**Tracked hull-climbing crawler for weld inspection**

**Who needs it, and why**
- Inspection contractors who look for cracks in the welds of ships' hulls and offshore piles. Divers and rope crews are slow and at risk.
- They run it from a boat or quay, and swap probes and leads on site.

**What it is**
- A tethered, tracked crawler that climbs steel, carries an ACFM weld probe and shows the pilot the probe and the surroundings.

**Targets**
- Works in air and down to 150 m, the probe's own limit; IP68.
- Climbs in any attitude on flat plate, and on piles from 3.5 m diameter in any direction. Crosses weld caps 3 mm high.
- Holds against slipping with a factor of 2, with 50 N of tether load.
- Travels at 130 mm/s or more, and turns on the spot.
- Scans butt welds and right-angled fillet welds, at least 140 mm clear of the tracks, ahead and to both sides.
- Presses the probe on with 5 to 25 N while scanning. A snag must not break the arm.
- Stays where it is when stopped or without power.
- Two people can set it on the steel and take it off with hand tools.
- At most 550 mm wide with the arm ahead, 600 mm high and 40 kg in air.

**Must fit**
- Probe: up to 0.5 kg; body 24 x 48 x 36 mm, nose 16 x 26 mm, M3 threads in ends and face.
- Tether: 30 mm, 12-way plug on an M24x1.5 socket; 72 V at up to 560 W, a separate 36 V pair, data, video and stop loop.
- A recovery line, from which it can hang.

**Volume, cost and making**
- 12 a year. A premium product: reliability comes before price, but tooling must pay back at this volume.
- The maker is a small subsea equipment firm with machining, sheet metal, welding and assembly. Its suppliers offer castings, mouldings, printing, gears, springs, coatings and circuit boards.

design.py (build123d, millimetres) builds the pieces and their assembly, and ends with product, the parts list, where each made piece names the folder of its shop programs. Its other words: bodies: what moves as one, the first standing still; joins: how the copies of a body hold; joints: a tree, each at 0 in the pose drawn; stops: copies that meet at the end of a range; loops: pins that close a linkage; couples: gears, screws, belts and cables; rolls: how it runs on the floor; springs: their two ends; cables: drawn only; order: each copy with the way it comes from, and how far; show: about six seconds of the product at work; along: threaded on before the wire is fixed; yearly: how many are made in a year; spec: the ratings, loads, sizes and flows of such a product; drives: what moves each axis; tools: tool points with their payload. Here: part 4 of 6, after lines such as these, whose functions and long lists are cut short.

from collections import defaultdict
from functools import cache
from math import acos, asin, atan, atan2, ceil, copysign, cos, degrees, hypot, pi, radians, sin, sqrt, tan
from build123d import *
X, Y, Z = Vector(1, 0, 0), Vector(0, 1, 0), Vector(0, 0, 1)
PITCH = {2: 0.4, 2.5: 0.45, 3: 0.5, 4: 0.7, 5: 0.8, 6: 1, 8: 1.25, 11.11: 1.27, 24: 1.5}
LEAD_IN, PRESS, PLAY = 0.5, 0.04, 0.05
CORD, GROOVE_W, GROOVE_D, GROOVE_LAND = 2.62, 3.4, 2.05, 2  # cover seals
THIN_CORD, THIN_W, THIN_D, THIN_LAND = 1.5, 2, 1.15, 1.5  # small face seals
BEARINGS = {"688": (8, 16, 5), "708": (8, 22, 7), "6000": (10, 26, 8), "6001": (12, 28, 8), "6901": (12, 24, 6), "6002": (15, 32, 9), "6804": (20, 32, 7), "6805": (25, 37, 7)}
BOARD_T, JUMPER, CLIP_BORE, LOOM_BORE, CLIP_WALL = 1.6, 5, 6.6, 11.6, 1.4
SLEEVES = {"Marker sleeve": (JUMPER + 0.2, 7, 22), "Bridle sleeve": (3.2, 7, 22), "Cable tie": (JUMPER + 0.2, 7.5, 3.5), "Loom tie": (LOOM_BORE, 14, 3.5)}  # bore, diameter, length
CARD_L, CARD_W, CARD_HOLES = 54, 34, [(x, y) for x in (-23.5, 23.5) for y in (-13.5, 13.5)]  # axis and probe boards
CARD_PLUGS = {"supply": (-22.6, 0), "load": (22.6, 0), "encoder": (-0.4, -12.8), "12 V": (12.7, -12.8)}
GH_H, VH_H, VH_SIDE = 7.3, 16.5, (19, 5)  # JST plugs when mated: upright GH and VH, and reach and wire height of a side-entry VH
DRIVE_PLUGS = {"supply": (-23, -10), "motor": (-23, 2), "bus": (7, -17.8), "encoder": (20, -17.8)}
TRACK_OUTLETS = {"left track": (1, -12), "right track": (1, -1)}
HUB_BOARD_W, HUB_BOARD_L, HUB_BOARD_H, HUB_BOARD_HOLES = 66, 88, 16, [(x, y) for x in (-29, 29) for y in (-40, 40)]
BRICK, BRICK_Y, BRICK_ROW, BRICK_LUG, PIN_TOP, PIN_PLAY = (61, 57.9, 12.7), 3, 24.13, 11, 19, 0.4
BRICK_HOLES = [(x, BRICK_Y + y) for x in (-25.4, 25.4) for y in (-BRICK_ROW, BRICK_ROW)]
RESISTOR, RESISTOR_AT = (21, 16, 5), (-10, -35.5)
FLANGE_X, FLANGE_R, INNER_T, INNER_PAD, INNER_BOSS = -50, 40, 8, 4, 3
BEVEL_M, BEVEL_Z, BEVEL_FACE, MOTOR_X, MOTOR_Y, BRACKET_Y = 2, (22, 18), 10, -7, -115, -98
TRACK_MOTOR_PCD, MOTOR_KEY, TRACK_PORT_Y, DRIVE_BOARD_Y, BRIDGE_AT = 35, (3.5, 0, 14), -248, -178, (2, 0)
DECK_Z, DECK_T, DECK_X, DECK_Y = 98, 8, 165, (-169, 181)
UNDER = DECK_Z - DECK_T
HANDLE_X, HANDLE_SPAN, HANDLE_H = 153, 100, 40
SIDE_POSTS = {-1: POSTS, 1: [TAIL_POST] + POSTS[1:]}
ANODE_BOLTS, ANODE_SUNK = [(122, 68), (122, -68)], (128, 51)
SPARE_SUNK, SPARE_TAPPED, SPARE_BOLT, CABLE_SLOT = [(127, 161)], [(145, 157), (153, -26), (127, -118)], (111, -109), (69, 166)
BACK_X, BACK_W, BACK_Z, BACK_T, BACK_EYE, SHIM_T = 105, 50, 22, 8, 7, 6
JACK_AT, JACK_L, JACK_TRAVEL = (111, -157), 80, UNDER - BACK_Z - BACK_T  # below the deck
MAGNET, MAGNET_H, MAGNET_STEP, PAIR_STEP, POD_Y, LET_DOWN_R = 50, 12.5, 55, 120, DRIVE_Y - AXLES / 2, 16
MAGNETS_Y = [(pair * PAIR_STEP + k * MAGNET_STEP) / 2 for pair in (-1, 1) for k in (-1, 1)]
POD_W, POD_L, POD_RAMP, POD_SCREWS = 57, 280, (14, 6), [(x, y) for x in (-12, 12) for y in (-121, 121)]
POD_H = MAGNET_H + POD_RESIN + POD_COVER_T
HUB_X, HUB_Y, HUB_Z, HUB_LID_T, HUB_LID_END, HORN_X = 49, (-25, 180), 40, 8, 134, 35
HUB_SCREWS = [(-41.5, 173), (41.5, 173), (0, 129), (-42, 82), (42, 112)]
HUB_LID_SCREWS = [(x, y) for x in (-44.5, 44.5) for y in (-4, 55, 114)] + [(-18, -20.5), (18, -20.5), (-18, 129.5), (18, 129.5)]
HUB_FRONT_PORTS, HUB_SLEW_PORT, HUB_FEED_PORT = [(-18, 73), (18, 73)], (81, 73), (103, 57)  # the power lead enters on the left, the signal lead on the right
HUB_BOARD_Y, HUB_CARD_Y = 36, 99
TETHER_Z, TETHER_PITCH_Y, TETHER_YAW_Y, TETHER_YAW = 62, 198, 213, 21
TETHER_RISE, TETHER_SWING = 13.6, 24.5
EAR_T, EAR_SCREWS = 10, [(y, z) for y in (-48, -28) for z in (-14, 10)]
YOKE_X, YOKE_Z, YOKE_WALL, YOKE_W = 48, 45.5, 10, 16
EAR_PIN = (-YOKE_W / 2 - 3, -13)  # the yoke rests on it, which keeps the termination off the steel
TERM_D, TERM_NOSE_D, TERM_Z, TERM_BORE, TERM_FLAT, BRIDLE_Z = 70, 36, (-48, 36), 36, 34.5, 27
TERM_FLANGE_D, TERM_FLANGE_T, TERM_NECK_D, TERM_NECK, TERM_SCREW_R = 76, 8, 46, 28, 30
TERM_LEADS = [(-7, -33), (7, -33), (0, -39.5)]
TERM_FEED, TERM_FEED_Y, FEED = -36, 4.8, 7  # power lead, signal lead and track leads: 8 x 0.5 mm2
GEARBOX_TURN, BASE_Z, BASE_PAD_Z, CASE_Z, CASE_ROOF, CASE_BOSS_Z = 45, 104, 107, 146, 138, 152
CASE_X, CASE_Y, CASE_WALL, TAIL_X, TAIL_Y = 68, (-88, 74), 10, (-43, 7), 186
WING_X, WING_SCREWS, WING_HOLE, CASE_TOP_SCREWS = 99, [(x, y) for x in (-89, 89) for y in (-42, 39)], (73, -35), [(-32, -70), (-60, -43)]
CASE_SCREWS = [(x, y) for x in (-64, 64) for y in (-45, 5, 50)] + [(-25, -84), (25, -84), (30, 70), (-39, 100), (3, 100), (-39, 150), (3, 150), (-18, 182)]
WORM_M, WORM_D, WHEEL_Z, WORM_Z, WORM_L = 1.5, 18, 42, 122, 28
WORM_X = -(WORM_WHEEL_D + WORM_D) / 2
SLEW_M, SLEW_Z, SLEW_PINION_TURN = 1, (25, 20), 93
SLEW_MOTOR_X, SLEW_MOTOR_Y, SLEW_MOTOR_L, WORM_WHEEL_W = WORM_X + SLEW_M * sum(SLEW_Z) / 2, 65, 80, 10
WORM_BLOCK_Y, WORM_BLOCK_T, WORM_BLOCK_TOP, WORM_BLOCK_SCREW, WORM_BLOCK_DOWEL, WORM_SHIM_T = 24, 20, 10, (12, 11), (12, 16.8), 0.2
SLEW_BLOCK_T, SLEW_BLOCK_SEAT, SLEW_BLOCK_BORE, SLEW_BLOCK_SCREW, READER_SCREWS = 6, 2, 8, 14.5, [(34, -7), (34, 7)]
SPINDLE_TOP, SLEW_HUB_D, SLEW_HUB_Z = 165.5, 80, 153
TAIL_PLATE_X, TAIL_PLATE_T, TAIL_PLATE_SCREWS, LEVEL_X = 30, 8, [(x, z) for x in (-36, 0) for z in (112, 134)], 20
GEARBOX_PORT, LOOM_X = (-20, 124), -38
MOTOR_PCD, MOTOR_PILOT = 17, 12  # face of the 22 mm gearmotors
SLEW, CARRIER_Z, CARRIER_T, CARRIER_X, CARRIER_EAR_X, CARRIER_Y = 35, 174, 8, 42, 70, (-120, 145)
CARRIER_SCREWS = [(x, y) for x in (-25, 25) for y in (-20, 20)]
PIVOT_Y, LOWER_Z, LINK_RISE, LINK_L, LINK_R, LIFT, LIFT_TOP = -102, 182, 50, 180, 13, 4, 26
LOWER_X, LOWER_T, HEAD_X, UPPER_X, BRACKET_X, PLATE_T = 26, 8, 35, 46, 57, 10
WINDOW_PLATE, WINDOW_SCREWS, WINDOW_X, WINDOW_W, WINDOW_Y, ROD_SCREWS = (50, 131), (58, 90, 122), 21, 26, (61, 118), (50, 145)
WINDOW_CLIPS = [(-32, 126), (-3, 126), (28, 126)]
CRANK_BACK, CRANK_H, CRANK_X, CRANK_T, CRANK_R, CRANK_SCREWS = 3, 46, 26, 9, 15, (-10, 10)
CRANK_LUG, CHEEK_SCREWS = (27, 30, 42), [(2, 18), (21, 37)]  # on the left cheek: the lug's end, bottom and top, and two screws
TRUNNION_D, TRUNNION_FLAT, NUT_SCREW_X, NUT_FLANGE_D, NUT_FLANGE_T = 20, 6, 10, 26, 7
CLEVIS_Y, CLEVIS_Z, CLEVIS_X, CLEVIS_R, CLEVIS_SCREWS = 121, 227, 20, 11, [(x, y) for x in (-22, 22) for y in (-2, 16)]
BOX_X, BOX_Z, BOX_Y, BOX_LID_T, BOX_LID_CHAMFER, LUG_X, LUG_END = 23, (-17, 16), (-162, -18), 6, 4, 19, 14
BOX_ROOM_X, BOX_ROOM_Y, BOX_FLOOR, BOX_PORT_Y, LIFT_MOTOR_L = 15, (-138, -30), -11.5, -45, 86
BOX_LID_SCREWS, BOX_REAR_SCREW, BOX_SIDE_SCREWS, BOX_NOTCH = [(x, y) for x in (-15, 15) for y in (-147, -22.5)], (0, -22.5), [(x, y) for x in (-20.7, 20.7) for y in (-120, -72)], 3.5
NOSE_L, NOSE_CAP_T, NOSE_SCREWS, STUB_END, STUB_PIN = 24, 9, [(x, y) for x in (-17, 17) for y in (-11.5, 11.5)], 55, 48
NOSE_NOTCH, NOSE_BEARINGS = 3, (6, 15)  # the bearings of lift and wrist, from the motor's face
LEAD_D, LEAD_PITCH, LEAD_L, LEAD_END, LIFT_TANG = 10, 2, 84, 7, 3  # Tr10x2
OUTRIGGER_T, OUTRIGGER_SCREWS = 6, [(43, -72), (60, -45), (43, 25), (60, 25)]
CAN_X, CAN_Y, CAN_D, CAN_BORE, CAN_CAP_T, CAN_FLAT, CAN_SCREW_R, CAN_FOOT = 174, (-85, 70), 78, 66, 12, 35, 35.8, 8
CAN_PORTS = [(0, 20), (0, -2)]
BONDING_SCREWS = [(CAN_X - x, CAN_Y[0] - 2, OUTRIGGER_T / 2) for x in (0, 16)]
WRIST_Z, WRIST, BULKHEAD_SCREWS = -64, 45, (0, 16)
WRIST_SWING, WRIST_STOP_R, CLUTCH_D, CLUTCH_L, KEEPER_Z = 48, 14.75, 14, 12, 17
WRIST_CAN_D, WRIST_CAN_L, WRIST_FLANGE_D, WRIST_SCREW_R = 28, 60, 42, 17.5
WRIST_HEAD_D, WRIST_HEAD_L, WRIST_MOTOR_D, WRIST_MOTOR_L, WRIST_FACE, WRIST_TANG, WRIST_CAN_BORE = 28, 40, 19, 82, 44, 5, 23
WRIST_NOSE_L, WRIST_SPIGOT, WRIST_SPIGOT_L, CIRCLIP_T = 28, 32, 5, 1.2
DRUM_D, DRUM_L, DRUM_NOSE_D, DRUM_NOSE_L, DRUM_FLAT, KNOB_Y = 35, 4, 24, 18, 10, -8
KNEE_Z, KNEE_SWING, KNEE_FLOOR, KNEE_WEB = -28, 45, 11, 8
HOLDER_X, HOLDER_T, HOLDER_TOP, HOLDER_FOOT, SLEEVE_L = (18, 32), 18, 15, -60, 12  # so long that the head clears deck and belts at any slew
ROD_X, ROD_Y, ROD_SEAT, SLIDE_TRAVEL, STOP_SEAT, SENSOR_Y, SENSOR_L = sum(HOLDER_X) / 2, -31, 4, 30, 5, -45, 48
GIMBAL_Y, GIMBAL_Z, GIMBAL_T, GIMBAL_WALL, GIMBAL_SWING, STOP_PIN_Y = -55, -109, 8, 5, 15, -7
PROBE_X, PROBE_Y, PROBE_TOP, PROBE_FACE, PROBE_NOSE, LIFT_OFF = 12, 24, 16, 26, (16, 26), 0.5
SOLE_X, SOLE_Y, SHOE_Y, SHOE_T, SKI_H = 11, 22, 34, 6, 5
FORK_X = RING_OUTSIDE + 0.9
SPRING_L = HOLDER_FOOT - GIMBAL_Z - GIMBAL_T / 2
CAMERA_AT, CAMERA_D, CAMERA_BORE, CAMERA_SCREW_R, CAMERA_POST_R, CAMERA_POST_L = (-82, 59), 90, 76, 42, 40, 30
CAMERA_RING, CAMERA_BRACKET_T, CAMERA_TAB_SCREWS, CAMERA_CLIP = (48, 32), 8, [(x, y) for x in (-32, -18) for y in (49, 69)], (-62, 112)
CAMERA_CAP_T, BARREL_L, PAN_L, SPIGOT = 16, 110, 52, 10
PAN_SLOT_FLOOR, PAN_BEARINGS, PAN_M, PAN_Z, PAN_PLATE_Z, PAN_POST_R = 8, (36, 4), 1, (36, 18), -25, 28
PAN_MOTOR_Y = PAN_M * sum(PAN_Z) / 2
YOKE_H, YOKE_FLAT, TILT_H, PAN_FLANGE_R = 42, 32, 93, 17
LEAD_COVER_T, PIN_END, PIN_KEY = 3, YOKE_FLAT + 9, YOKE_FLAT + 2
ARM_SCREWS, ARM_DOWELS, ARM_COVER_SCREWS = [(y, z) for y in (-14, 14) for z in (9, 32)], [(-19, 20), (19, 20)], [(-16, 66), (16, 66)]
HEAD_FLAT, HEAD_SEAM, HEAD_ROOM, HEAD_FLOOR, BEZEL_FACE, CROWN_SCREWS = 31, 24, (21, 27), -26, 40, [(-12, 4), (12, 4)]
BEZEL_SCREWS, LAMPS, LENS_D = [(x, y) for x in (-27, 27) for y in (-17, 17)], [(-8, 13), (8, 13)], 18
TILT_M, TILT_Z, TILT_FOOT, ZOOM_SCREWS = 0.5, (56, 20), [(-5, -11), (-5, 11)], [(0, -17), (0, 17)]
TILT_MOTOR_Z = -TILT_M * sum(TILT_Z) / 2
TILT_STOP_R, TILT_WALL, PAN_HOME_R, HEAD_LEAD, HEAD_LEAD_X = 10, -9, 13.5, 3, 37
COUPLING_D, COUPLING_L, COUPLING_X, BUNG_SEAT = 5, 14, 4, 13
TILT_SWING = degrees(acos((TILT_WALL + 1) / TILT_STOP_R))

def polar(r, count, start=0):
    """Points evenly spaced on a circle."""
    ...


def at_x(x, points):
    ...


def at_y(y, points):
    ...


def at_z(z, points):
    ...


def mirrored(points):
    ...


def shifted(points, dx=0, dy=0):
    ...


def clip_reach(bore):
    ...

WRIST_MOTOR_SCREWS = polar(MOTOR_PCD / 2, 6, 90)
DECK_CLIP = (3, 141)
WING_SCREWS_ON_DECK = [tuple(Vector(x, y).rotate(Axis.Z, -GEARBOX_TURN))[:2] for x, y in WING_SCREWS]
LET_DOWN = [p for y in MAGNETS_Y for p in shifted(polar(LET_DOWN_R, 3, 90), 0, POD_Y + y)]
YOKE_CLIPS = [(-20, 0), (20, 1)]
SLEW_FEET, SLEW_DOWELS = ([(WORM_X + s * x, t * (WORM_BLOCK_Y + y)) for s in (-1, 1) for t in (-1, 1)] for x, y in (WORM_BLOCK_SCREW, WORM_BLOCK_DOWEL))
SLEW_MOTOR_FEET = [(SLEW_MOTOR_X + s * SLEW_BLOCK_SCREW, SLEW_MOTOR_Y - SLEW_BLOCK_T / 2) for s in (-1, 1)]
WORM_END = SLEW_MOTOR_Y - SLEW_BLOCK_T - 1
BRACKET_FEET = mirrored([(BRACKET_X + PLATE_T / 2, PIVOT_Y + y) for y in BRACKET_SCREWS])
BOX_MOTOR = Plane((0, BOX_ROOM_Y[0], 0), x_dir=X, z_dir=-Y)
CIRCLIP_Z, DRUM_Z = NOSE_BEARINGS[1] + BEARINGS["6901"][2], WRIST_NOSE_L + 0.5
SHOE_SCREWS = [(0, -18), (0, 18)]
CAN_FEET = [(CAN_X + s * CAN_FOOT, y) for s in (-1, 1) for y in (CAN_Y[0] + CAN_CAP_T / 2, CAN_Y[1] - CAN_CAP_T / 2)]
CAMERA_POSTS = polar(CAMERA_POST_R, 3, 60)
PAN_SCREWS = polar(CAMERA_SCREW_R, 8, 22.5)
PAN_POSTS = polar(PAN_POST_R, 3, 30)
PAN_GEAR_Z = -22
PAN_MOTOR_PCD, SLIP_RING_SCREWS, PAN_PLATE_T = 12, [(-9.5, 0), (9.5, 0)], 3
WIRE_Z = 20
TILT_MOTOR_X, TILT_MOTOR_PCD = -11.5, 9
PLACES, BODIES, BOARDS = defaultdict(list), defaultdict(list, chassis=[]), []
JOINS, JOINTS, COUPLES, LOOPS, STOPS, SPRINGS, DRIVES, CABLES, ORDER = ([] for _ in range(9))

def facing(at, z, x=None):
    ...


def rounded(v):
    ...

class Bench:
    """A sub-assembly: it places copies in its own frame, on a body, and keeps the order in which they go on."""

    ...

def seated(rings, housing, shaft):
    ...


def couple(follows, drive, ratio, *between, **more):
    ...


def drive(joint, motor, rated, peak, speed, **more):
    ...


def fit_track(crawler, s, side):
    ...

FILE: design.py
def fit_hub(crawler):
    h = crawler.aside()
    h.put("Hub")
    plugs = [h.socket(p, -Y) for p in at_y(HUB_Y[0], HUB_FRONT_PORTS)]  # their tails are plugged into the boards before the lid goes on
    plugs += [h.socket((s * HUB_X, *port), s * X, Y) for s, port in ((1, HUB_SLEW_PORT), (1, HUB_FEED_PORT), (-1, HUB_FEED_PORT))]
    h.put("Hub seal", Pos(0, 0, HUB_Z + GROOVE_D - CORD / 2), -Z)
    lid = h.aside(Pos(0, 0, HUB_Z))
    lid.put("Hub lid")
    power = lid.within(Pos(0, HUB_BOARD_Y, 0))
    power.put("Converter", Pos(), Z)
    power.screws("Cap M3x16", at_z(BRICK_LUG, BRICK_HOLES), -Z)
    power.put("Brake resistor", Pos(), Z)
    power.screws("Cap M3x10", at_z(RESISTOR[2], [RESISTOR_AT]), -Z)
    power.board("Hub board", HUB_BOARD_HOLES, HUB_BOARD_H).board_screws(HUB_BOARD_HOLES)  # then the pins of both are soldered from above
    lid.within(Pos(0, HUB_CARD_Y, 0)).board("Axis board", CARD_HOLES, 6).board("Axis board", CARD_HOLES, 16).board_screws(CARD_HOLES)
    h.mount("hub lid", lid, -Z)
    h.screws("Cap M4x16", at_z(HUB_Z - HUB_LID_T, HUB_LID_SCREWS), Z)
    pitch = h.within(Pos(0, TETHER_PITCH_Y, TETHER_Z))
    ears = []
    for s in (-1, 1):
        ears.append(pitch.put("Gimbal ear", facing((s * (HUB_X + EAR_T / 2) - EAR_T / 2, 0, 0), X, Y), s * X))
        pitch.screws("Cap M5x16", at_x(s * (HUB_X + EAR_T), EAR_SCREWS), -s * X)

    g = pitch.aside(body="tether yoke")
    yoke = g.put("Gimbal yoke")
    clips = [g.clip(at, turn) for at, turn in zip(at_z(YOKE_Z, YOKE_CLIPS), (140, 165))]
    yaw = g.within(Pos(0, TETHER_YAW_Y - TETHER_PITCH_Y, 0))
    t = yaw.aside(Rot(0, 0, TETHER_YAW) * facing((0, 0, 0), Y, Z), "tether end")
    termination = t.put("Termination")
    t.pot("Potting 5x6.2x4", [facing(p, X) for p in at_x(12.5, TERM_LEADS)], termination)  # the resin fills the whole nose
    t.pot("Potting 7x8x4", [facing((-11.5, s * TERM_FEED_Y, TERM_FEED), -X) for s in (-1, 1)], termination)
    f = t.aside(Pos(0, 0, TERM_Z[1]))
    f.put("Tether flange")
    f.put("O-ring 32x2", Pos(0, 0, -4.7), -Z)
    neck = f.within(Pos(0, 0, TERM_NECK))
    socket = neck.put("Tether socket", Pos(), Z)
    plug = neck.put("Tether plug", Pos(), Z, press=socket)
    neck.put("Tether ferrule", Pos(), Z, press=plug)
    t.mount("tether flange", f, Z)
    t.screws("Cap M4x16", at_z(TERM_Z[1] + TERM_FLANGE_T, polar(TERM_SCREW_R, 6)), -Z)
    for s in (-1, 1):
        t.put("Bobbin", facing((0, s * TERM_FLAT, BRIDLE_Z), s * Y), s * Y)
        t.screws("Hex M6x25", [(0, s * (TERM_FLAT + 15), BRIDLE_Z)], -s * Y)
    yaw.mount("termination", t, Vector(-sin(radians(TETHER_YAW)), cos(radians(TETHER_YAW))))
    yaw.within(Rot(0, -90, 0)).pivots(TERM_FLAT, 0, 0, "tether end", "tether yoke", [yoke, yoke], first="Low shoulder screw 8x12")
    pitch.mount("tether gimbal", g, Y)
    pitch.pivots(YOKE_X, 0, 0, "tether yoke", "chassis", ears)
    pins = [pitch.put("Dowel 6x16", facing((s * (HUB_X + EAR_T), *EAR_PIN), -s * X), s * X, press=ear) for s, ear in zip((-1, 1), ears)]
    crawler.mount("hub", h, -Z)
    crawler.screws("Sunk M6x16", at_z(DECK_Z, HUB_SCREWS), -Z)
    pitch.joint("tether pitch", "chassis", "tether yoke", (0, 0, 0), X, range=[0, TETHER_RISE], holds_by="load")
    yaw.joint("tether yaw", "tether yoke", "tether end", (0, 0, 0), Z, range=[-TETHER_SWING - TETHER_YAW, TETHER_SWING - TETHER_YAW], holds_by="load")
    STOPS.append({"joint": "tether pitch", "at": 0, "between": [yoke, pins[0]]})
    return plugs, clips, t


def fit_gearbox(crawler):
    g = crawler.aside(Rot(0, 0, -GEARBOX_TURN))
    base = g.put("Gearbox base")
    lower = g.bearing("6805", Pos(0, 0, BASE_PAD_Z - 7), Z, "chassis", "carrier")
    g.put("Encoder head", Pos(0, 0, BASE_PAD_Z), Z)
    g.screws("Cap M3x10", at_z(BASE_PAD_Z + 5, READER_SCREWS), -Z)
    turn = GEARBOX_TURN - SLEW
    s = g.aside(Rot(0, 0, turn), "carrier")
    spindle = s.put("Spindle")
    s.put("Encoder ring", Pos(0, 0, 109), -Z, glue=spindle)
    s.put("Key A 6x16", Pos(9, 0, 127), X, press=spindle)
    wheel = s.put("Worm wheel", Pos(0, 0, WORM_Z), Z, press=spindle)
    g.mount("spindle", s, Z)

    w = g.aside(Pos(WORM_X, 0, WORM_Z))
    turning = w.within(facing((0, 0, 0), Y, X) * Rot(0, 0, turn * WHEEL_Z), "worm")
    worm = turning.put("Worm")
    for k in (-1, 1):
        block = w.aside(facing((0, k * WORM_BLOCK_Y, 0), k * Y, -k * X))
        housing = block.put("Worm block")
        block.put("Washer 16x22", Pos(0, 0, BEARINGS["708"][2]), -Z)  # picked to leave the worm 0 to 0.05 of end play
        seated(block.bearing("708", Pos(), -Z, "chassis", "worm"), housing, worm)
        w.mount(f"worm block {k + 2}", block, k * Y)
    end = turning.within(Location((0, 0, WORM_END - 13), (0, 0, 180)))
    slew_gear = end.put("Slew gear", Pos(), Z)
    end.screws("Set M3x4", [(7.4, 0, 9.5)], -X)
    g.mount("worm", w, -X)
    g.put_all("Dowel 3x30", [facing(p, -Z) for p in at_z(WORM_Z + WORM_BLOCK_TOP, SLEW_DOWELS)], Z, press=base)
    g.screws("Cap M4x30", at_z(WORM_Z + WORM_BLOCK_TOP, SLEW_FEET), -Z)
    m = g.aside(facing((SLEW_MOTOR_X, SLEW_MOTOR_Y, WORM_Z), -Y, X))
    m.put("Slew motor block")
    unit = m.motor("Slew motor", Pos(), Rot(0, 0, SLEW_PINION_TURN), -Z, "slew motor")
    m.screws("Cap M2x8", at_z(SLEW_BLOCK_T - 2, polar(MOTOR_PCD / 2, 3, 90)), -Z)
    end = m.within(Rot(0, 0, SLEW_PINION_TURN) * facing((0, 0, SLEW_MOTOR_Y - WORM_END + 13), -Z, X), "slew motor")
    pinion = end.put("Slew pinion", Pos(), -Z)
    end.screws("Set M3x4", [(6.4, 0, 9.5)], -X)
    g.mount("slew motor", m, Y)
    g.screws("Cap M3x20", at_z(WORM_Z + 0.5, SLEW_MOTOR_FEET), -Z)

    c = g.aside()
    case = c.put("Gearbox case")
    upper = c.bearing("6805", Pos(0, 0, CASE_ROOF), -Z, "chassis", "carrier")
    c.put("Lip seal 25x37", Pos(0, 0, CASE_Z), Z, press=case)
    c.put("Gearbox seal", Pos(0, 0, BASE_Z + THIN_D - THIN_CORD / 2), -Z)
    c.screws("Button M3x4", at_z(CASE_Z, CASE_TOP_SCREWS), -Z)
    c.put("Grease plug", facing((-CASE_X, -50, 131), -X), -X, travel=20)
    plug = c.socket((CASE_X, *GEARBOX_PORT), X, -Y)
    c.put("Gland", facing((LEVEL_X, CASE_Y[1], 124), Y), Y, travel=20)
    g.mount("gearbox case", c, Z)
    g.screws("Sunk M3x12", at_z(DECK_Z, CASE_SCREWS), Z)
    g.put("Tail plate", facing((0, TAIL_Y + TAIL_PLATE_T, 0), -Y, X), Y)
    g.screws("Cap M4x14", at_y(TAIL_Y + TAIL_PLATE_T, TAIL_PLATE_SCREWS), -Y)
    g.put("Inclinometer", facing((LEVEL_X, TAIL_Y, 124), -Y, X), Z)
    g.screws("Cap M4x16", at_y(TAIL_Y + TAIL_PLATE_T, [(LEVEL_X, 116), (LEVEL_X, 132)]), -Y)
    loom = g.clip((LOOM_X, TAIL_Y + TAIL_PLATE_T / 2, CASE_Z), 90, "Loom clip", "Button M4x8")
    top = g.within(Rot(0, 0, turn), "carrier")
    top.put("Key AB 6x12", Pos(6.5, 0, SLEW_HUB_Z + 6.3), X, press=spindle)
    top.put("Slew hub", Pos(0, 0, SLEW_HUB_Z), Z)
    top.put("Clamp washer", Pos(0, 0, CARRIER_Z - CARRIER_T), Z)
    top.screws("Sunk M6x16", [(0, 0, CARRIER_Z - CARRIER_T + 5)], -Z)
    crawler.mount("slew gearbox", g, Z)
    crawler.screws("Cap M6x12", at_z(BASE_Z, WING_SCREWS_ON_DECK), -Z)

    seated(lower, base, spindle)
    seated(upper, case, spindle)
    g.joint("slew", "chassis", "carrier", (0, 0, CASE_Z), Z, range=[SLEW - 175, SLEW + 175])  # the arm is raised over the gearbox's tail and the tether
    g.joint("worm", "chassis", "worm", (WORM_X, 0, WORM_Z), Y)
    g.joint("slew motor", "chassis", "slew motor", (SLEW_MOTOR_X, SLEW_MOTOR_Y, WORM_Z), Y)
    couple("worm", "slew", WHEEL_Z, worm, wheel)
    couple("slew motor", "worm", -SLEW_Z[0] / SLEW_Z[1], pinion, slew_gear)
    drive("slew", unit, 15, 25, 10)
    return plug, g, loom


def fit_shaft(b, piece, housing, turn, body):
    """The shaft of the lift or the wrist with its two bearings; b's frame is the motor's face."""
    s = b.aside(Rot(0, 0, turn), body)
    shaft = s.put(piece)
    for z, way in zip(NOSE_BEARINGS, (-Z, Z)):
        seated(s.bearing("6901", Pos(0, 0, z), way, b.body, body), housing, shaft)
    b.mount(piece.lower() + " and bearings", s, Z)
    return shaft


TRUNNION_AT = (Pos(0, PIVOT_Y, LOWER_Z + LINK_RISE) * Rot(-LIFT, 0, 0) * Pos(0, CRANK_BACK, CRANK_H)).position - Vector(0, CLEVIS_Y, CLEVIS_Z)
NUT_Y, ACTUATOR_TILT = -TRUNNION_AT.length, degrees(atan2(TRUNNION_AT.Z, -TRUNNION_AT.Y))


def fit_actuator(carrier, clevis):
    pivot = carrier.within(Pos(0, CLEVIS_Y, CLEVIS_Z))
    a = pivot.aside(Rot(-ACTUATOR_TILT, 0, 0), "actuator")
    box = a.put("Actuator box")
    nose = a.within(BOX_MOTOR.location)
    unit = nose.motor("Lift motor", Pos(), Pos(), [-12 * Z, 60 * Y], "lead screw")
    nose.screws("Cap M2x6", at_z(3, polar(MOTOR_PCD / 2, 3, 90)), -Z)
    shaft = fit_shaft(nose, "Stub shaft", box, 0, "lead screw")
    nose.put("O-ring 25x1.5", Pos(0, 0, NOSE_L - THIN_D + THIN_CORD / 2), Z)
    cap = nose.put("Nose cap", Pos(0, 0, NOSE_L), Z)
    nose.screws("Cap M3x12", at_z(NOSE_L + NOSE_CAP_T - NOSE_NOTCH, NOSE_SCREWS), -Z)
    nose.put("Lip seal 12x20", Pos(0, 0, NOSE_L + NOSE_CAP_T - 5), Z, press=cap)
    plug = a.socket((BOX_X, BOX_PORT_Y, 0), X, Y)
    a.put("Actuator seal", Pos(0, 0, BOX_Z[1] - THIN_D + THIN_CORD / 2), Z)
    a.put("Actuator lid", Pos(0, 0, BOX_Z[1]), Z)
    for size, sunk, points in (("Cap M3x8", BOX_NOTCH, BOX_LID_SCREWS), ("Cap M2.5x8", BOX_NOTCH, BOX_SIDE_SCREWS), ("Cap M3x12", 0, [BOX_REAR_SCREW])):
        a.screws(size, at_z(BOX_Z[1] + BOX_LID_T - sunk, points), -Z)
    pivot.mount("actuator", a, Z)
    pivot.pivots(LUG_X, 0, 0, "actuator", "carrier", [clevis, clevis])
    last = a.aside(body="nut")  # screw and nut go in through the trunnion, once the arm is on
    end = last.within(BOX_MOTOR.location, "lead screw")
    screw, nut = end.place("Lead screw", Pos(0, 0, STUB_END)), last.place("Lead nut", facing((0, NUT_Y, 0), -Y, X))
    end.step([screw, nut], Z, 60)
    end.put("Dowel 3x12", facing((-6, 0, STUB_PIN), X), X, travel=15, press=shaft)
    last.screws("Sunk M4x16", [(s * NUT_SCREW_X, NUT_Y, (TRUNNION_D - PLAY) / 2) for s in (-1, 1)], -Z)
    pivot.joint("actuator swing", "carrier", "actuator", (0, 0, 0), X)
    a.joint("stroke", "actuator", "nut", (0, NUT_Y, 0), -Y, "slide")
    a.joint("lead screw", "actuator", "lead screw", (0, NUT_Y, 0), -Y)
    couple("lead screw", "stroke", -360 / LEAD_PITCH, screw, nut, unit=True)
    LOOPS.append({"between": ["nut", "upper arm"], "at": a.point((0, NUT_Y, 0)), "axis": a.way(X)})
    drive("lift", unit, 15, 25, 4.5)  # 330 N on the nut and 0.41 N m on the gear head; at the peak, 540 and 0.69
    return plug, last


def fit_holder(wrist):
    h = wrist.aside(body="holder")
    block = h.put("Holder block")
    c = h.aside(body="wrist")
    clamp = c.put("Holder clamp")
    grip = c.put("Tolerance ring", facing((-CLUTCH_L / 2, ROD_Y, KNEE_Z), X), X, press=clamp)
    h.mount("holder clamp", c, Z)
    knee_pin = h.put("Knee pin", facing((0, ROD_Y, KNEE_Z), X), X, press=block)
    rods = mirrored([(ROD_X, ROD_Y)])
    for z, way in ((HOLDER_TOP - SLEEVE_L, Z), (HOLDER_FOOT, -Z)):
        h.put_all("Guide sleeve", [Pos(*p) for p in at_z(z, rods)], way, press=block)
    h.put("Slide sensor", Pos(ROD_X, SENSOR_Y, HOLDER_FOOT), -Z, glue=block)
    f = h.aside(Pos(0, GIMBAL_Y, GIMBAL_Z), "fork")
    fork = f.put("Probe fork")
    feet = [Pos(x, y - GIMBAL_Y, GIMBAL_T / 2) for x, y in rods]
    f.put_all("Guide rod", feet, Z)
    f.screws("Sunk M4x12", at_z(-GIMBAL_T / 2, shifted(rods, 0, -GIMBAL_Y)), Z)
    stop = f.put("Dowel 4x20", Pos(-ROD_X, SENSOR_Y - GIMBAL_Y, GIMBAL_T / 2 - STOP_SEAT), Z, press=fork)
    f.put("Sensor core", Pos(ROD_X, SENSOR_Y - GIMBAL_Y, GIMBAL_T / 2 - 6), Z)
    springs = f.put_all("Probe spring", feet, Z, travel=140)
    r = f.aside(body="probe")
    probe = r.put("Probe")
    r.put("Wear shoe", facing((0, 0, SHOE_T - PROBE_FACE), -Z, X), -Z)
    r.screws("Sunk M3x10", at_z(0.44 - PROBE_FACE, SHOE_SCREWS), Z)
    ring = r.put("Probe ring", Pos(), Z, "probe ring")
    for s in (-1, 1):
        r.put("Shoulder screw 4x6", facing((0, s * PROBE_Y, 0), s * Y), s * Y)
    f.mount("probe", r, -Y)
    for s in (-1, 1):
        f.put("Shoulder screw 4x6", facing((s * (FORK_X - 0.9), 0, 0), s * X), s * X, "probe ring")
    pin = f.put("Dowel 2x8", facing((FORK_X + GIMBAL_WALL, STOP_PIN_Y, 0), -X), X, press=fork)
    h.mount("probe fork", f, -Z)
    washers = h.put_all("Washer 4x12", [Pos(*p) for p in at_z(HOLDER_TOP, rods)], Z, "fork")
    h.screws("Cap M4x8", at_z(HOLDER_TOP + 1, rods), -Z, "fork")
    wrist.mount("probe holder", h, -Y)
    wrist.put("Star knob", Pos(0, KNOB_Y, DRUM_FLAT), Z, travel=20)

    swing = [-GIMBAL_SWING, GIMBAL_SWING]
    h.joint("knee", "wrist", "holder", (0, ROD_Y, KNEE_Z), X, range=[-KNEE_SWING, KNEE_SWING], holds_by=[grip, knee_pin])
    STOPS.extend({"joint": "knee", "at": s * KNEE_SWING, "between": [block, clamp]} for s in (-1, 1))
    h.joint("probe slide", "holder", "fork", (0, ROD_Y, 0), Z, "slide", range=[0, SLIDE_TRAVEL])
    f.joint("probe pitch", "fork", "probe ring", (0, 0, 0), X, range=swing, holds_by="load")
    f.joint("probe roll", "probe ring", "probe", (0, 0, 0), Y, range=swing, holds_by="load")
    STOPS.extend([{"joint": "probe slide", "at": 0, "between": [washers[0], block]}, {"joint": "probe slide", "at": SLIDE_TRAVEL, "between": [stop, block]}])
    STOPS.extend({"joint": joint, "at": end, "between": pair} for joint, pair in (("probe pitch", [ring, pin]), ("probe roll", [probe, ring])) for end in swing)
    for spring, (x, y) in zip(springs, rods):
        SPRINGS.append({"copy": spring, "from": ["fork", h.point((x, y, HOLDER_FOOT - SPRING_L))], "to": ["holder", h.point((x, y, HOLDER_FOOT))]})
    return h, r

def fit_arm(carrier, brackets, actuator):
    arm = carrier.aside()
    lower = arm.within(Pos(0, PIVOT_Y, LOWER_Z) * Rot(-LIFT, 0, 0), "lower arm")
    upper = arm.aside(Pos(0, PIVOT_Y, LOWER_Z + LINK_RISE) * Rot(-LIFT, 0, 0), "upper arm")
    front = Pos(0, PIVOT_Y - LINK_L * cos(radians(LIFT)), LOWER_Z + LINK_L * sin(radians(LIFT)))
    lower.put("Lower link", facing((-LOWER_X, 0, 0), -X, -Y))
    lower.put_all("Cross rod", [facing((0, -y, 0), X) for y in ROD_SCREWS], X)
    lower.put("Lower link", facing((LOWER_X, 0, 0), X, -Y), X)
    for s in (-1, 1):
        lower.screws("Cap M5x12", [(s * (LOWER_X + LOWER_T - 5), -y, 0) for y in ROD_SCREWS], -s * X)
        lower.put("Pivot spacer", facing((s * (LOWER_X + LOWER_T), 0, 0), s * X), s * X)

    head = arm.aside(front, "head")
    nose = head.within(facing((0, 12, WRIST_Z), -Y, X))
    nose.put("Bulkhead")
    nose.put("O-ring 32x1.5", Pos(0, 0, NOSE_L - THIN_D + THIN_CORD / 2), Z)
    face = nose.aside(Pos(0, 0, WRIST_FACE))
    housing = face.put("Wrist nose")
    unit = face.motor("Wrist motor", Pos(), Rot(0, 0, 90 + WRIST), -Z, "wrist")
    face.screws("Cap M2.5x8", at_z(3, WRIST_MOTOR_SCREWS), -Z)
    shaft = fit_shaft(face, "Wrist shaft", housing, 90 + WRIST, "wrist")
    face.put("Circlip", Pos(0, 0, CIRCLIP_Z), Z)
    face.put("Lip seal 12x24", Pos(0, 0, CIRCLIP_Z + CIRCLIP_T + 0.1), Z, press=housing)
    stop = face.put("Dowel 3x8", Pos(0, -WRIST_STOP_R, WRIST_NOSE_L - 5), Z, press=housing)
    nose.mount("wrist drive", face, Z)
    nose.screws("Cap M3x10", at_z(NOSE_L + 4, NOSE_SCREWS), -Z)
    nose.put("O-ring 25x1.5", Pos(0, 0, THIN_D - THIN_CORD / 2), -Z)
    can = nose.aside(facing((0, 0, 0), -Z, -X))  # its leads are plugged into the motor before it goes on
    shell = can.put("Wrist can")
    can.put("Gland", Pos(0, 5, WRIST_CAN_L), Z, travel=20)
    can.pot("Potting 3x5.5x6", [Pos(0, -6, WRIST_CAN_L - 6)], shell)
    nose.mount("wrist can", can, -Z)
    nose.screws("Cap M3x10", at_z(-4, polar(WRIST_SCREW_R, 4, 45)), Z)
    rolled = nose.aside(Location((0, 0, WRIST_FACE + DRUM_Z), (0, 0, 90 + WRIST)), "wrist")
    drum = rolled.put("Wrist drum")
    JOINS.append([rolled.put("Tolerance ring", Pos(0, 0, 1), -Z, press=drum), shaft, "press"])
    nose.mount("wrist drum", rolled, Z)
    Bench(rolled.frame, "wrist", nose.steps).screws("Set M3x6", [(-10.7, 0, KEEPER_Z)], X)
    plates = []
    for s in (-1, 1):
        plates.append(head.put("Head plate", facing((s * (HEAD_X + PLATE_T / 2) - PLATE_T / 2, 0, 0), X, Y), s * X))
        head.screws("Button M5x20", [(s * (HEAD_X + PLATE_T), 2, WRIST_Z + z) for z in BULKHEAD_SCREWS], -s * X)
    arm.mount("head", head, -Y)
    arm.within(front).pivots(LOWER_X + LOWER_T, 0, 0, "lower arm", "head", plates)

    crank = upper.put("Crank")
    upper.screws("Sunk M3x8", at_x(-CRANK_X - CRANK_T, CHEEK_SCREWS), X)
    for s in (-1, 1):
        upper.put("Trunnion bush", facing((s * CRANK_X, CRANK_BACK, CRANK_H), s * X), s * X, press=crank)
    Bench(actuator.frame, "nut", upper.steps).put("Trunnion", facing((0, NUT_Y, 0), X, Z), X)
    links = []
    for s in (-1, 1):
        links.append(upper.put("Upper link", facing((s * UPPER_X, 0, 0), s * X, -Y), s * X))
        upper.screws("Sunk M4x20", [(s * (UPPER_X + PLATE_T), y, 0) for y in CRANK_SCREWS], -s * X)
    upper.put("Window plate", Pos(), Z)
    for s in (-1, 1):
        upper.screws("Cap M5x12", [(s * (UPPER_X + PLATE_T - 5), -y, 0) for y in WINDOW_SCREWS], -s * X)
    clips = [upper.clip((x, -y, PLATE_T / 2), turn) for (x, y), turn in zip(WINDOW_CLIPS, (0, 180, 180))]
    arm.mount("upper arm", upper, Z)
    arm.within(front).pivots(HEAD_X + PLATE_T, 0, LINK_RISE, "head", "upper arm", links)
    carrier.mount("arm", arm, [Vector(0, 0, 4), Vector(0, -200, 200 * tan(radians(ACTUATOR_TILT)))])
    carrier.pivots(UPPER_X + PLATE_T, PIVOT_Y, LOWER_Z, "lower arm", "carrier", brackets)
    carrier.pivots(UPPER_X + PLATE_T, PIVOT_Y, LOWER_Z + LINK_RISE, "upper arm", "carrier", brackets)
    carrier.steps += actuator.steps

    # The probe rises 62 off flat steel; below that it follows curves and edges. With the arm over 25 degrees aside, the controller
    # ends the lift at level; where the bulkhead is over a belt (40 to 60 and 120 to 130 degrees aside) it ends it 3 above, and the slide stands at 8 on flat steel.
    upper.joint("lift", "carrier", "upper arm", (0, 0, 0), -X, range=[-24 - LIFT, LIFT_TOP - LIFT])
    lower.joint("lower pivot", "carrier", "lower arm", (0, 0, 0), -X)
    head.joint("head pivot", "upper arm", "head", (0, 0, LINK_RISE), -X)
    LOOPS.append({"between": ["lower arm", "head"], "at": head.point((0, 0, 0)), "axis": head.way(X)})
    nose.joint("wrist", "head", "wrist", (0, 0, NOSE_L), Z, range=(ends := [s * WRIST_SWING - WRIST for s in (-1, 1)]))
    STOPS.extend({"joint": "wrist", "at": end, "between": [drum, stop]} for end in ends)
    drive("wrist", unit, 3.6, 4, 20)  # the probe's weight and a weld cap crossed sideways ask 3.3
    holder, probe = fit_holder(carrier.within(front * Pos(0, 12 - WRIST_FACE - DRUM_Z - DRUM_L, WRIST_Z) * Rot(0, -WRIST, 0), "wrist"))
    return upper, clips, head, can, holder, probe


def fit_canister(carrier):
    c = carrier.aside()
    z = CARRIER_Z + OUTRIGGER_T + CAN_FLAT
    c.put("Canister", facing((CAN_X, CAN_Y[0] + CAN_CAP_T, z), Y, -X))
    plugs, caps = [], []
    for s, y, title in ((1, CAN_Y[0], "front cap"), (-1, CAN_Y[1], "rear cap")):
        cap = c.aside(facing((CAN_X, y + s * CAN_CAP_T, z), s * Y, -s * X))
        cap.put("Canister cap")
        caps.append(cap)
        cap.put("O-ring 62x2", Pos(0, 0, 4.3), Z)
        cap.within(Pos(0, 0, 8.5)).board("Probe board" if s > 0 else "Axis board", CARD_HOLES, 6).board_screws(CARD_HOLES)
        plugs += [cap.socket(p, -Z) for p in at_z(-CAN_CAP_T, CAN_PORTS if s > 0 else CAN_PORTS[:1])]
        if s < 0:
            cap.put("Port plug", facing((*CAN_PORTS[1], -CAN_CAP_T), -Z), -Z, travel=20)
        c.mount(title, cap, -s * Y)
        Bench(cap.frame, "carrier", c.steps).screws("Cap M3x20", at_z(-CAN_CAP_T, polar(CAN_SCREW_R, 4, 45)), Z)
    c.put("Outrigger", Pos(0, 0, CARRIER_Z), -Z)
    c.screws("Cap M4x14", at_z(CARRIER_Z, CAN_FEET), Z)
    c.within(Pos(0, 0, CARRIER_Z)).screws("Brass M3x8", BONDING_SCREWS, Y)
    carrier.mount("canister", c, Z)
    carrier.screws("Cap M5x14", at_z(CARRIER_Z + OUTRIGGER_T, OUTRIGGER_SCREWS), -Z)
    return plugs, caps


def fit_camera_head(yoke):
    h = yoke.aside(facing((0, 0, TILT_H), -Y, X), "camera head")
    shell = h.put("Head shell")
    h.screws("Cap M2.5x5", at_y(CAMERA_D / 2 - 5, CROWN_SCREWS), -Y)
    rings = [h.bearing("688", facing((s * (HEAD_FLAT - 9), 0, 0), s * X), s * X, "camera head", "camera yoke") for s in (-1, 1)]
    JOINS.extend([outer, shell, "press"] for outer, _ in rings)
    for s in (-1, 1):
        h.put("Lip seal 10x16", facing((s * (HEAD_FLAT - 4), 0, 0), s * X), s * X, press=shell)
    m = h.aside()
    bracket = m.put("Tilt bracket")
    face, half_tooth = facing((TILT_MOTOR_X, 0, TILT_MOTOR_Z), -X, Z), 180 / TILT_Z[1]
    unit = m.motor("Tilt motor", face, face * Rot(0, 0, -half_tooth), X, "tilt motor")
    m.screws("Cap M2x6", [(TILT_MOTOR_X - 2.5, s * TILT_MOTOR_PCD / 2, TILT_MOTOR_Z) for s in (-1, 1)], X)
    pinion = m.put("Tilt pinion", facing((-20.2, 0, TILT_MOTOR_Z), X, Z) * Rot(0, 0, half_tooth), -X, "tilt motor", glue=unit[1])
    h.mount("tilt motor", m, Z)
    h.screws("Cap M2.5x8", at_z(HEAD_FLOOR + 3, TILT_FOOT), -Z)
    g = h.aside(facing((-20, 0, 0), X, Z), "camera yoke")
    tilt_gear = g.put("Tilt gear")
    stop = g.put("Dowel 2x8", Pos(0, -TILT_STOP_R, 0), -Z, press=tilt_gear)
    h.mount("tilt gear", g, Z)
    k = h.aside(body="camera yoke")
    gear_pin = k.put("Gear pin", facing((0, 0, 0), -X, Z))
    k.put("Dowel 3x12", facing((-PIN_KEY, 3, 0), -Y), -Y, press=gear_pin)
    h.mount("gear pin", k, -X)
    lead_pin = h.put("Lead pin", facing((0, 0, 0), X, -Z), X, "camera yoke")
    h.within(body="camera yoke").pot("Potting 3x5.5x6", [facing((HEAD_ROOM[0] + 1, 0, 0), X)], lead_pin)
    h.screws("Set M3x4", [(-14, 0, 8)], -Z, "camera yoke")
    h.put("Head seal", Pos(0, 0, HEAD_SEAM - THIN_D + THIN_CORD / 2), Z)
    b = h.aside()
    bezel = b.put("Bezel")
    b.put("Window", Pos(0, -3, BEZEL_FACE - 4), Z, glue=bezel)
    b.put_all("Lamp", [Pos(x, y, BEZEL_FACE - 7) for x, y in LAMPS], Z, glue=bezel)
    b.put("Zoom block", Pos(0, -3, HEAD_SEAM), -Z)
    b.screws("Cap M2.5x6", at_z(HEAD_SEAM - 2, shifted(ZOOM_SCREWS, 0, -3)), Z)
    h.mount("bezel", b, Z)
    h.screws("Cap M2.5x10", at_z(HEAD_SEAM + 4, BEZEL_SCREWS), -Z)
    h.joint("tilt", "camera yoke", "camera head", (0, 0, 0), -X, range=(ends := [round(90 + s * TILT_SWING, 1) for s in (-1, 1)]))
    STOPS.extend({"joint": "tilt", "at": end, "between": [bracket, stop]} for end in ends)
    h.joint("tilt motor", "camera head", "tilt motor", (0, 0, TILT_MOTOR_Z), -X)
    couple("tilt motor", "tilt", TILT_Z[0] / TILT_Z[1], pinion, tilt_gear)
    drive("tilt", unit, 0.5, 0.8, 20)
    return h


def fit_camera(carrier):
    c = carrier.aside(Pos(*CAMERA_AT, CARRIER_Z - CARRIER_T + CAMERA_POST_L))
    c.put("Camera cap")
    c.put("O-ring 72x2", Pos(0, 0, CAMERA_CAP_T + 4.8), Z)
    c.within(Pos(0, 0, 12)).board("Axis board", CARD_HOLES, 6).board("Axis board", CARD_HOLES, 16).board_screws(CARD_HOLES)
    lead = c.socket((0, 0, 0), -Z, -X)(c)
    c.put("Barrel", Pos(0, 0, CAMERA_CAP_T), Z)
    c.screws("Cap M3x16", at_z(5, polar(CAMERA_SCREW_R, 6, 30)), Z)
    c.screws("Set M4x16", at_z(-8, CAMERA_POSTS), Z)
    c.put_all("Camera post", [facing(p, -Z) for p in at_z(0, CAMERA_POSTS)], -Z)

    top = c.within(Pos(0, 0, CAMERA_CAP_T + BARREL_L))
    p = top.aside()
    housing = p.put("Pan housing")
    p.put("O-ring 72x2", Pos(0, 0, -5.2), -Z)
    rings = [p.bearing("6804", Pos(0, 0, z), way, "carrier", "camera yoke") for z, way in zip(PAN_BEARINGS, (Z, -Z))]
    p.put("Lip seal 25x35", Pos(0, 0, PAN_BEARINGS[0] + 7), Z, press=housing)
    shaft = p.put("Pan shaft", Pos(), Z, "camera yoke")
    g = p.aside(Pos(0, 0, PAN_GEAR_Z), "camera yoke")
    pan_gear = g.put("Pan gear")
    g.put("Home magnet", Pos(0, -PAN_HOME_R, 0), -Z, glue=pan_gear)
    p.mount("pan gear", g, -Z)
    p.screws("Set M4x5", [(15, 0, PAN_GEAR_Z + 9)], -X, "camera yoke")
    p.put_all("Standoff 25", [facing(q, -Z) for q in at_z(0, PAN_POSTS)], -Z)
    m = p.aside(Pos(0, 0, PAN_PLATE_Z - PAN_PLATE_T))
    m.put("Home switch", Pos(0, -PAN_HOME_R, PAN_PLATE_T), Z, glue=m.put("Pan plate"))
    unit = m.motor("Pan motor", Location((0, PAN_MOTOR_Y, 0), (0, 0, 90)), Pos(0, PAN_MOTOR_Y, 0), -Z, "pan motor")
    m.screws("Cap M2x6", at_z(PAN_PLATE_T, shifted(polar(PAN_MOTOR_PCD / 2, 2), 0, PAN_MOTOR_Y)), -Z)
    on_motor = m.within(Pos(0, PAN_MOTOR_Y, PAN_GEAR_Z - PAN_PLATE_Z + PAN_PLATE_T), "pan motor")
    pinion = on_motor.put("Pan pinion", Pos(), Z)
    on_motor.screws("Set M3x4", [(5.6, 0, 8)], -X)
    p.mount("pan motor", m, -Z)
    under = p.within(Pos(0, 0, PAN_PLATE_Z - PAN_PLATE_T))
    under.screws("Cap M2.5x6", at_z(0, PAN_POSTS), Z)
    slip_ring = [under.place("Slip ring"), under.place("Slip ring rotor", body="camera yoke")]
    under.step(slip_ring, -Z)
    JOINS.append([slip_ring[1], shaft, "glue"])
    under.screws("Cap M2.5x5", at_z(-2, SLIP_RING_SCREWS), Z)
    top.mount("pan drive", p, Z)
    top.screws("Cap M3x16", at_z(PAN_SLOT_FLOOR, PAN_SCREWS), -Z)

    y = top.within(Pos(0, 0, PAN_L + 1), "camera yoke")
    y.put("O-ring 23x1.5", Pos(0, 0, THIN_D - THIN_CORD / 2), Z)
    yoke = y.put("Yoke", Pos(), Z)  # the slip ring's pigtail is led out through its side bore as it goes on
    y.screws("Cap M3x25", at_z(YOKE_H / 2, polar(PAN_FLANGE_R, 4, 45)), -Z)
    for s in (-1, 1):
        side = y.within(Rot(0, 0, 90 - 90 * s))
        side.put_all("Dowel 3x12", [facing(q, X) for q in at_x(YOKE_FLAT - 5.5, ARM_DOWELS)], X, press=yoke)
        arm = side.aside()
        arm.put("Yoke arm")
        arm.put("Lead cover", facing((YOKE_FLAT, 0, 0), X, Y), -X)
        arm.screws("Cap M2.5x6", at_x(CAMERA_D / 2 - 7, ARM_COVER_SCREWS), -X)
        if s > 0:
            head = fit_camera_head(y)
            y.mount("camera head", head, X)
            y.put("Lead coupling", facing((COUPLING_X, 0, WIRE_Z), X), X, travel=30)  # mated outside the yoke, and pushed in
            y.put("Lead bung", facing((YOKE_FLAT - BUNG_SEAT, 0, WIRE_Z), X), X, travel=20, press=yoke)  # it comes on the head's lead
        side.mount(f"yoke arm {s + 2}", arm, X)
        side.screws("Cap M4x12", at_x(CAMERA_D / 2 - 8, ARM_SCREWS), -X)
    for s in (-1, 1):
        y.screws("Sunk M3x8", [(s * CAMERA_D / 2, 0, TILT_H)], -s * X)
    carrier.mount("camera", c, Z)
    carrier.screws("Sunk M4x16", at_z(CARRIER_Z - CARRIER_T - CAMERA_BRACKET_T, shifted(CAMERA_POSTS, *CAMERA_AT)), Z)

    for pair in rings:
        seated(pair, housing, shaft)
    top.joint("pan", "carrier", "camera yoke", (0, 0, PAN_L), Z)
    top.joint("pan motor", "carrier", "pan motor", (0, PAN_MOTOR_Y, PAN_GEAR_Z), Z)
    couple("pan motor", "pan", -PAN_Z[0] / PAN_Z[1], pinion, pan_gear)
    drive("pan", unit, 1, 1.5, 20)
    return lead, c, under, y, head


def fit_back_plate(crawler, s, side):
    """Plate and magnets are built on a nonmagnetic bench and never parted again; they go on when all else under the deck is done."""
    m, jack, turns = crawler.aside(Pos(s * BACK_X, 0, BACK_Z)), f"{side} jack", 360 * JACK_TRAVEL / PITCH[8]
    plate = m.put("Back plate", Pos() if s > 0 else Location((0, 0, BACK_T), (0, 180, 0)))
    pod = m.within(Pos(0, POD_Y, 0))
    frame = pod.put("Magnet frame", Pos(), -Z)
    pod.screws("Cap M4x16", at_z(5 - POD_H, POD_SCREWS), Z)
    for k, y in enumerate(MAGNETS_Y):  # north and south in turn
        pod.put("Magnet", Location((0, y, -MAGNET_H / 2), (180 * k, 0, 0)) * Pos(0, 0, MAGNET_H / 2), -Z, glue=plate)
    m.screws("Set M5x6", [(s * x, y, BACK_T) for x, y in LET_DOWN], -Z)  # they seal the holes of the brass screws
    pod.pot("Magnet potting", [Pos(0, y, 0) for y in MAGNETS_Y], frame)
    pod.put("Magnet cover", Pos(0, 0, -POD_H), -Z, glue=frame)
    for piece, z in (("Magnet post", BACK_T), ("Gap shim", UNDER - SHIM_T - BACK_Z)):
        m.put_all(piece, [Pos(s * (x - BACK_X), y, z) for x, y in SIDE_POSTS[s]], Z)
    crawler.mount(f"{side} magnet pod", m, -Z)
    crawler.screws("Sunk M6x25", [(s * x, y, DECK_Z) for x, y in SIDE_POSTS[s]], -Z)
    nut = crawler.within(Pos(s * JACK_AT[0], JACK_AT[1], BACK_Z + BACK_T))
    screw = nut.put("Jack screw", Pos(0, 0, JACK_TRAVEL), Z, jack, JACK_L + DECK_T + 2)
    nut.joint(jack, "chassis", jack, (0, 0, 0), -Z, "screw", pitch=PITCH[8], range=[0, turns])
    STOPS.append({"joint": jack, "at": turns, "between": [screw, plate]})
    return plate


crawler = Bench(Pos(), "chassis", ORDER)
crawler.put("Deck", Pos(0, 0, UNDER))
for s in (-1, 1):
    crawler.put("Handle", Pos(s * HANDLE_X, 0, DECK_Z), Z)
    crawler.screws("Sunk M6x20", [(s * HANDLE_X, k * HANDLE_SPAN / 2, UNDER) for k in (-1, 1)], Z)
    crawler.put("Anode", Location((s * 125, 0, UNDER - 4.5), (0, 90 - 90 * s, 0)) * Pos(0, 0, 4.5), -Z)
    crawler.screws("Cap M6x16", [(s * x, y, DECK_Z) for x, y in ANODE_BOLTS], -Z)
    crawler.screws("Sunk M6x16", [(s * ANODE_SUNK[0], ANODE_SUNK[1], DECK_Z)], -Z)
    crawler.screws("Sunk M5x10", [(s * x, y, DECK_Z) for x, y in SPARE_SUNK], -Z)
    spare = (s * SPARE_BOLT[0], SPARE_BOLT[1])
    crawler.put("Washer 6x12", Pos(*spare, DECK_Z), Z)
    crawler.screws("Cap M6x20", [(*spare, DECK_Z + 1.6)], -Z)
    crawler.put("Lock nut M6", facing((*spare, UNDER), -Z), -Z)
hub_plugs, yoke_clips, tether_end = fit_hub(crawler)
track_plugs, (left_module, right_module) = zip(fit_track(crawler, -1, "left"), fit_track(crawler, 1, "right"))
left_end, right_end, hub_left, hub_right, hub_slew, hub_signals, hub_power = (plug(crawler) for plug in (*track_plugs, *hub_plugs))
back_plates = [fit_back_plate(crawler, -1, "left"), fit_back_plate(crawler, 1, "right")]
slew_plug, gearbox, loom_clip = fit_gearbox(crawler)
deck_clip = crawler.clip((*DECK_CLIP, DECK_Z), 108)

plate = crawler.aside(Rot(0, 0, -SLEW), "carrier")
plate.put("Carrier", Pos(0, 0, CARRIER_Z - CARRIER_T))
brackets = [plate.put("Pivot bracket", facing((s * (BRACKET_X + PLATE_T / 2) - PLATE_T / 2, PIVOT_Y, LOWER_Z), X, Y), Z) for s in (-1, 1)]
clevis = plate.put("Clevis", Pos(0, CLEVIS_Y, CLEVIS_Z), Z)
plate.screws("Sunk M5x20", at_z(CARRIER_Z - CARRIER_T, BRACKET_FEET), Z)
plate.screws("Sunk M5x16", at_z(CARRIER_Z - CARRIER_T, shifted(CLEVIS_SCREWS, 0, CLEVIS_Y)), Z)
plate.put("Camera bracket", Pos(0, 0, CARRIER_Z - CARRIER_T - CAMERA_BRACKET_T), -Z)
plate.screws("Sunk M5x16", at_z(CARRIER_Z, CAMERA_TAB_SCREWS), -Z)
camera_clip = plate.clip((*CAMERA_CLIP, CARRIER_Z - CARRIER_T), 90, screw="Button M4x8")
camera_end, camera, pan_plate, camera_yoke, camera_head = fit_camera(plate)
crawler.mount("carrier", plate, Z)
carrier = crawler.within(Rot(0, 0, -SLEW), "carrier")
carrier.screws("Sunk M6x16", at_z(CARRIER_Z, CARRIER_SCREWS), -Z)
canister_plugs, canister_caps = fit_canister(carrier)
lift_plug, actuator = fit_actuator(carrier, clevis)
upper_arm, arm_clips, head, wrist_can, holder, probe = fit_arm(carrier, brackets, actuator)
slew_end, lift_end, can_probe, can_wrist, can_feed = (plug(crawler) for plug in (slew_plug, lift_plug, *canister_plugs))


# ======== Cables ========

def into(lead):
    """The end of a cable that runs into this plug."""
    return [lead[0], lead[1], [-c for c in lead[2]]]


def cable(d, *leads, finish="black rubber"):
    """Where a point has no direction, the cable runs on smoothly between its neighbours."""
    for before, lead, after in zip(leads, leads[1:], leads[2:]):
        a, b = Vector(lead[1]) - Vector(before[1]), Vector(after[1]) - Vector(lead[1])
        lead[2] = lead[2] or rounded((a * b.length / a.length + b * a.length / b.length).normalized())
    CABLES.append({"d": d, "finish": finish, "through": list(leads)})


def wire(d, *corners):
    """A lead inside one housing: straight runs, with bends of three diameters at these corners"""
    points, leads = [Vector(c[1]) for c in corners], []
    ways = [(b - a).normalized() for a, b in zip(points, points[1:])]
    for corner, at, before, after in zip(corners, points, ways[:1] + ways, ways + ways[-1:]):
        back = 3.05 * d * tan(radians(before.get_angle(after)) / 2)
        leads += [[corner[0], rounded(p), rounded(way)] for p, way in ((at - before * back, before), (at + after * back, after))[:1 + (back > 0.01)]]
    cable(d, *leads, finish="red plastic")


def coil(bench, r, z, rise, start, quarters):
    """Spare lead, wound round z from this angle on; rise: in one turn."""
    spots = polar(r, 4, start) * quarters
    return [bench.lead((x, y, z + rise * k / 4), (-y, x, rise / (2 * pi))) for k, (x, y) in enumerate(spots[:quarters + 1])]


def sleeved(piece, lead):
    """A sleeve that begins at this point of a cable; gives the points at its two ends."""
    body, at, way = lead
    ORDER.append({"put": [crawler.place(piece, facing(at, way), body)], "in_place": "threaded"})
    return [lead, [body, rounded(Vector(at) + Vector(way) * SLEEVES[piece][2]), way]]


def off(board, plug, high=14, mated=GH_H):
    """A lead's start on top of its plug on a board, and the corner above it."""
    return board.leads((*plug, mated), (*plug, high))


def onto(*plug):
    return off(*plug)[::-1]


def through(clip, sense=1, at=(0, 0), size=CLIP_BORE, along=0):
    """The point of a cable in a clip's eye."""
    return clip.lead((clip_reach(size) + at[0], along, size / 2 + CLIP_WALL + at[1]), sense * Y)


NOSE = TERM_NOSE_D / 2
to_camera, to_canister, to_lift = ([tether_end.lead((0, *p), X), tether_end.lead((NOSE + 6, *p), X)] for p in TERM_LEADS)
in_loom = [[through(loom_clip, -1, p, LOOM_BORE, along) for along in (12, 0)] for p in polar(3, 3, 90)]
sleeved("Loom tie", through(loom_clip, -1, size=LOOM_BORE, along=12))

# Tether, bridle and the leads that leave the termination. From the loom clip to the carrier the lift's, the canister's and the camera's lead
# need 500, 590 and 570 for the whole slew
cable(30, tether_end.lead((0, 0, TERM_Z[1] + TERM_NECK + 50), Z), tether_end.lead((0, 0, 330), Z), finish="#3b3733 rubber")
for s in (-1, 1):
    eye, way = Vector(0, s * (TERM_FLAT + 9), BRIDLE_Z + 7.5), Vector(0, -s * 0.09, 1)
    cable(3, tether_end.lead(eye, way), *sleeved("Bridle sleeve", tether_end.lead(eye + 4 * way, way)), tether_end.lead(eye + 295 * way, way), finish="blackened steel")
wire(8, *tether_end.leads((0, 0, TERM_Z[1] + TERM_NECK - 13), (0, 0, TERM_FEED)))
# Signal and power lead bow to the rear, which gives them slack for the gimbal's whole swing and keeps them off a pile
for s, lowest, bow, end in ((1, (42, 179, 20), (77, 184, 25), hub_signals), (-1, (-16, 181, 20), (-50, 177, 29), hub_power)):
    cable(FEED, *(tether_end.lead((x, s * TERM_FEED_Y, TERM_FEED), -X) for x in (0, -NOSE)), crawler.lead(lowest, s * X), crawler.lead(bow), into(end))
cable(JUMPER, to_lift[0], tether_end.lead((NOSE, *TERM_LEADS[2]), X), crawler.lead((15, 172, 94), (-2, -3, 9)), crawler.lead((9, 184, 113), (-1, 13, 2)),
      through(yoke_clips[1], -1, along=5), through(yoke_clips[1], -1), *crawler.leads((24, 220, 118), (55, 220, 133), (85, 200, 148)), *in_loom[1],
      *carrier.leads((23, 197, 168), (18, 193, 197)), *sleeved("Marker sleeve", carrier.lead((-78, 194, 308), (-4, -1, 7))),
      *carrier.leads((-95, 173, 359), (-68, 148, 353), (44, 123, 246), (59, 112, 234)), into(lift_end))
cable(JUMPER, *to_canister, *crawler.leads((18, 177, 106), (31, 158, 119), (54, 158, 128), (70, 176, 139), (88, 186, 148)), *in_loom[2],
      *carrier.leads((31, 202, 173), (27, 199, 212), (-69, 203, 332), (-68, 197, 381)), *sleeved("Marker sleeve", carrier.lead((-23, 180, 380), (5, -1, -3))),
      *carrier.leads((58, 168, 312), (139, 157, 250)), into(can_feed))
cable(JUMPER, *to_camera, *crawler.leads((-1, 171, 105), (-17, 167, 113), (-33, 181, 113)), through(yoke_clips[0], -1), *crawler.leads((0, 217, 122), (38, 209, 138), (82, 197, 156)), *in_loom[0],
      *carrier.leads((29, 201, 174), (30, 196, 210), (-19, 188, 301), (-21, 166, 336), (4, 132, 328), (75, 92, 249), (81, 83, 232), (76, 74, 216), (52, 72, 194), (16, 84, 188), (-28, 99, 184)), through(camera_clip),
      *sleeved("Cable tie", through(camera_clip, along=9.5)), *carrier.leads((-102, 114, 165), (-121, 92, 155), (-114, 69, 154)), into(camera_end))

# Hub to the tracks and the slew gearbox
for s, start, end in ((-1, hub_left, left_end), (1, hub_right, right_end)):
    cable(FEED, start, crawler.lead((s * 43, -105, 65)), into(end))
cable(JUMPER, hub_slew, *crawler.leads((91, 122, 71), (98, 148, 72), (90, 166, 82), (*CABLE_SLOT, 95), (42, 161, 104)), through(deck_clip),
      *crawler.leads((-27, 137, 102), (-57, 114, 103), (-84, 89, 106), (-102, 57, 108), (-109, 20, 107), (-101, -19, 103), (-87, -50, 102), (-68, -76, 102)),
      *gearbox.leads((50, -103, 103), (96, -82, 114)), into(slew_end))
cable(JUMPER, gearbox.lead((LEVEL_X, TAIL_Y - 33, 124), -Y), gearbox.lead((LEVEL_X, CASE_Y[1] - CASE_WALL, 124), -Y))

# Canister to the probe and the wrist
cable(6, can_probe, carrier.lead((152, -196, 248)), *upper_arm.leads((96, -147, 22), (42, -180, 27), (0, -178, 20)), through(arm_clips[0]),
      *upper_arm.leads((-25, -98, 1), (-22, -76, -26), (-17, -84, -58), (-15, -120, -70)), *head.leads((-12, -20, -10), (-12, -75, 8), (-26, -108, -12)), probe.lead((0, 0, PROBE_TOP + 10), -Z))
cable(JUMPER, can_wrist, carrier.lead((158, -179, 227)), *upper_arm.leads((122, -92, 10), (64, -85, 24), (31, -95, 20)), through(arm_clips[2]), upper_arm.lead((3.5, -141.5, 9.7), -X), through(arm_clips[1], -1),
      *upper_arm.leads((-14, -97, 1), (-12, -72, -26), (18, -61, -68)), head.lead((10, 105, -56)), *(wrist_can.lead((0, 5, WRIST_CAN_L + z), -Z) for z in (10, -6)))
cable(3, holder.lead((ROD_X + 4, SENSOR_Y, HOLDER_FOOT + SENSOR_L - 4), X), holder.lead((ROD_X + 18, ROD_Y, KNEE_Z + 10), Y), holder.lead((38, -8, -2)),
      *head.leads((26, -48, -31), (27, -6, -26), (27, 38, -24), (29, 77, -48), (13, 92, -62)), *(wrist_can.lead((0, -6, WRIST_CAN_L + z), -Z) for z in (6, -6)))  # the slide sensor's lead

# Inside the tracks
hub_board, lift_card, slew_card, left_card, right_card, pan_card, tilt_card, probe_card, wrist_card = BOARDS
SUPPLY, LOAD, ENCODER, TWELVE_VOLTS = CARD_PLUGS.values()
PLUG_END, PLUG_Z = DRIVE_PLUGS["supply"][0] - VH_SIDE[0], VH_SIDE[1]
RUN_X = FLANGE_X + INNER_PAD + 6 + BOARD_T + PLUG_Z
for module, card in ((left_module, left_card), (right_module, right_card)):
    wire(2.5, card.lead((PLUG_END, DRIVE_PLUGS["supply"][1], PLUG_Z)), *module.leads((RUN_X, TRACK_PORT_Y + 1, 0), (FLANGE_X + 1, TRACK_PORT_Y + 1, 0)))
    wire(1.5, *off(card, DRIVE_PLUGS["bus"], 13), *module.leads((RUN_X + 8, -230, -16), (RUN_X + 8, TRACK_PORT_Y - 1.5, 0), (FLANGE_X + 1, TRACK_PORT_Y - 1.5, 0)))
    wire(2.5, card.lead((PLUG_END, DRIVE_PLUGS["motor"][1], PLUG_Z)), *module.leads((RUN_X, -232, 9), (MOTOR_X - 16.8, -232, 9)))
    wire(2, *off(card, DRIVE_PLUGS["encoder"]), *module.leads((RUN_X + 9, -245, -19), (MOTOR_X - 11.8, -245, -11)))

# Inside the hub
OVER, PORT_X, (slew_y, slew_z), (feed_y, feed_z) = 24.4, HUB_X - 9, HUB_SLEW_PORT, HUB_FEED_PORT
LOFT = HUB_Z + HUB_BOARD_H + BOARD_T + OVER
for outlet, (x, z) in zip(TRACK_OUTLETS.values(), HUB_FRONT_PORTS):
    wire(2.5, *off(hub_board, outlet, OVER, VH_H), *crawler.leads((x, 10, LOFT), (x, -7, z), (x, HUB_Y[0] + 9, z)))
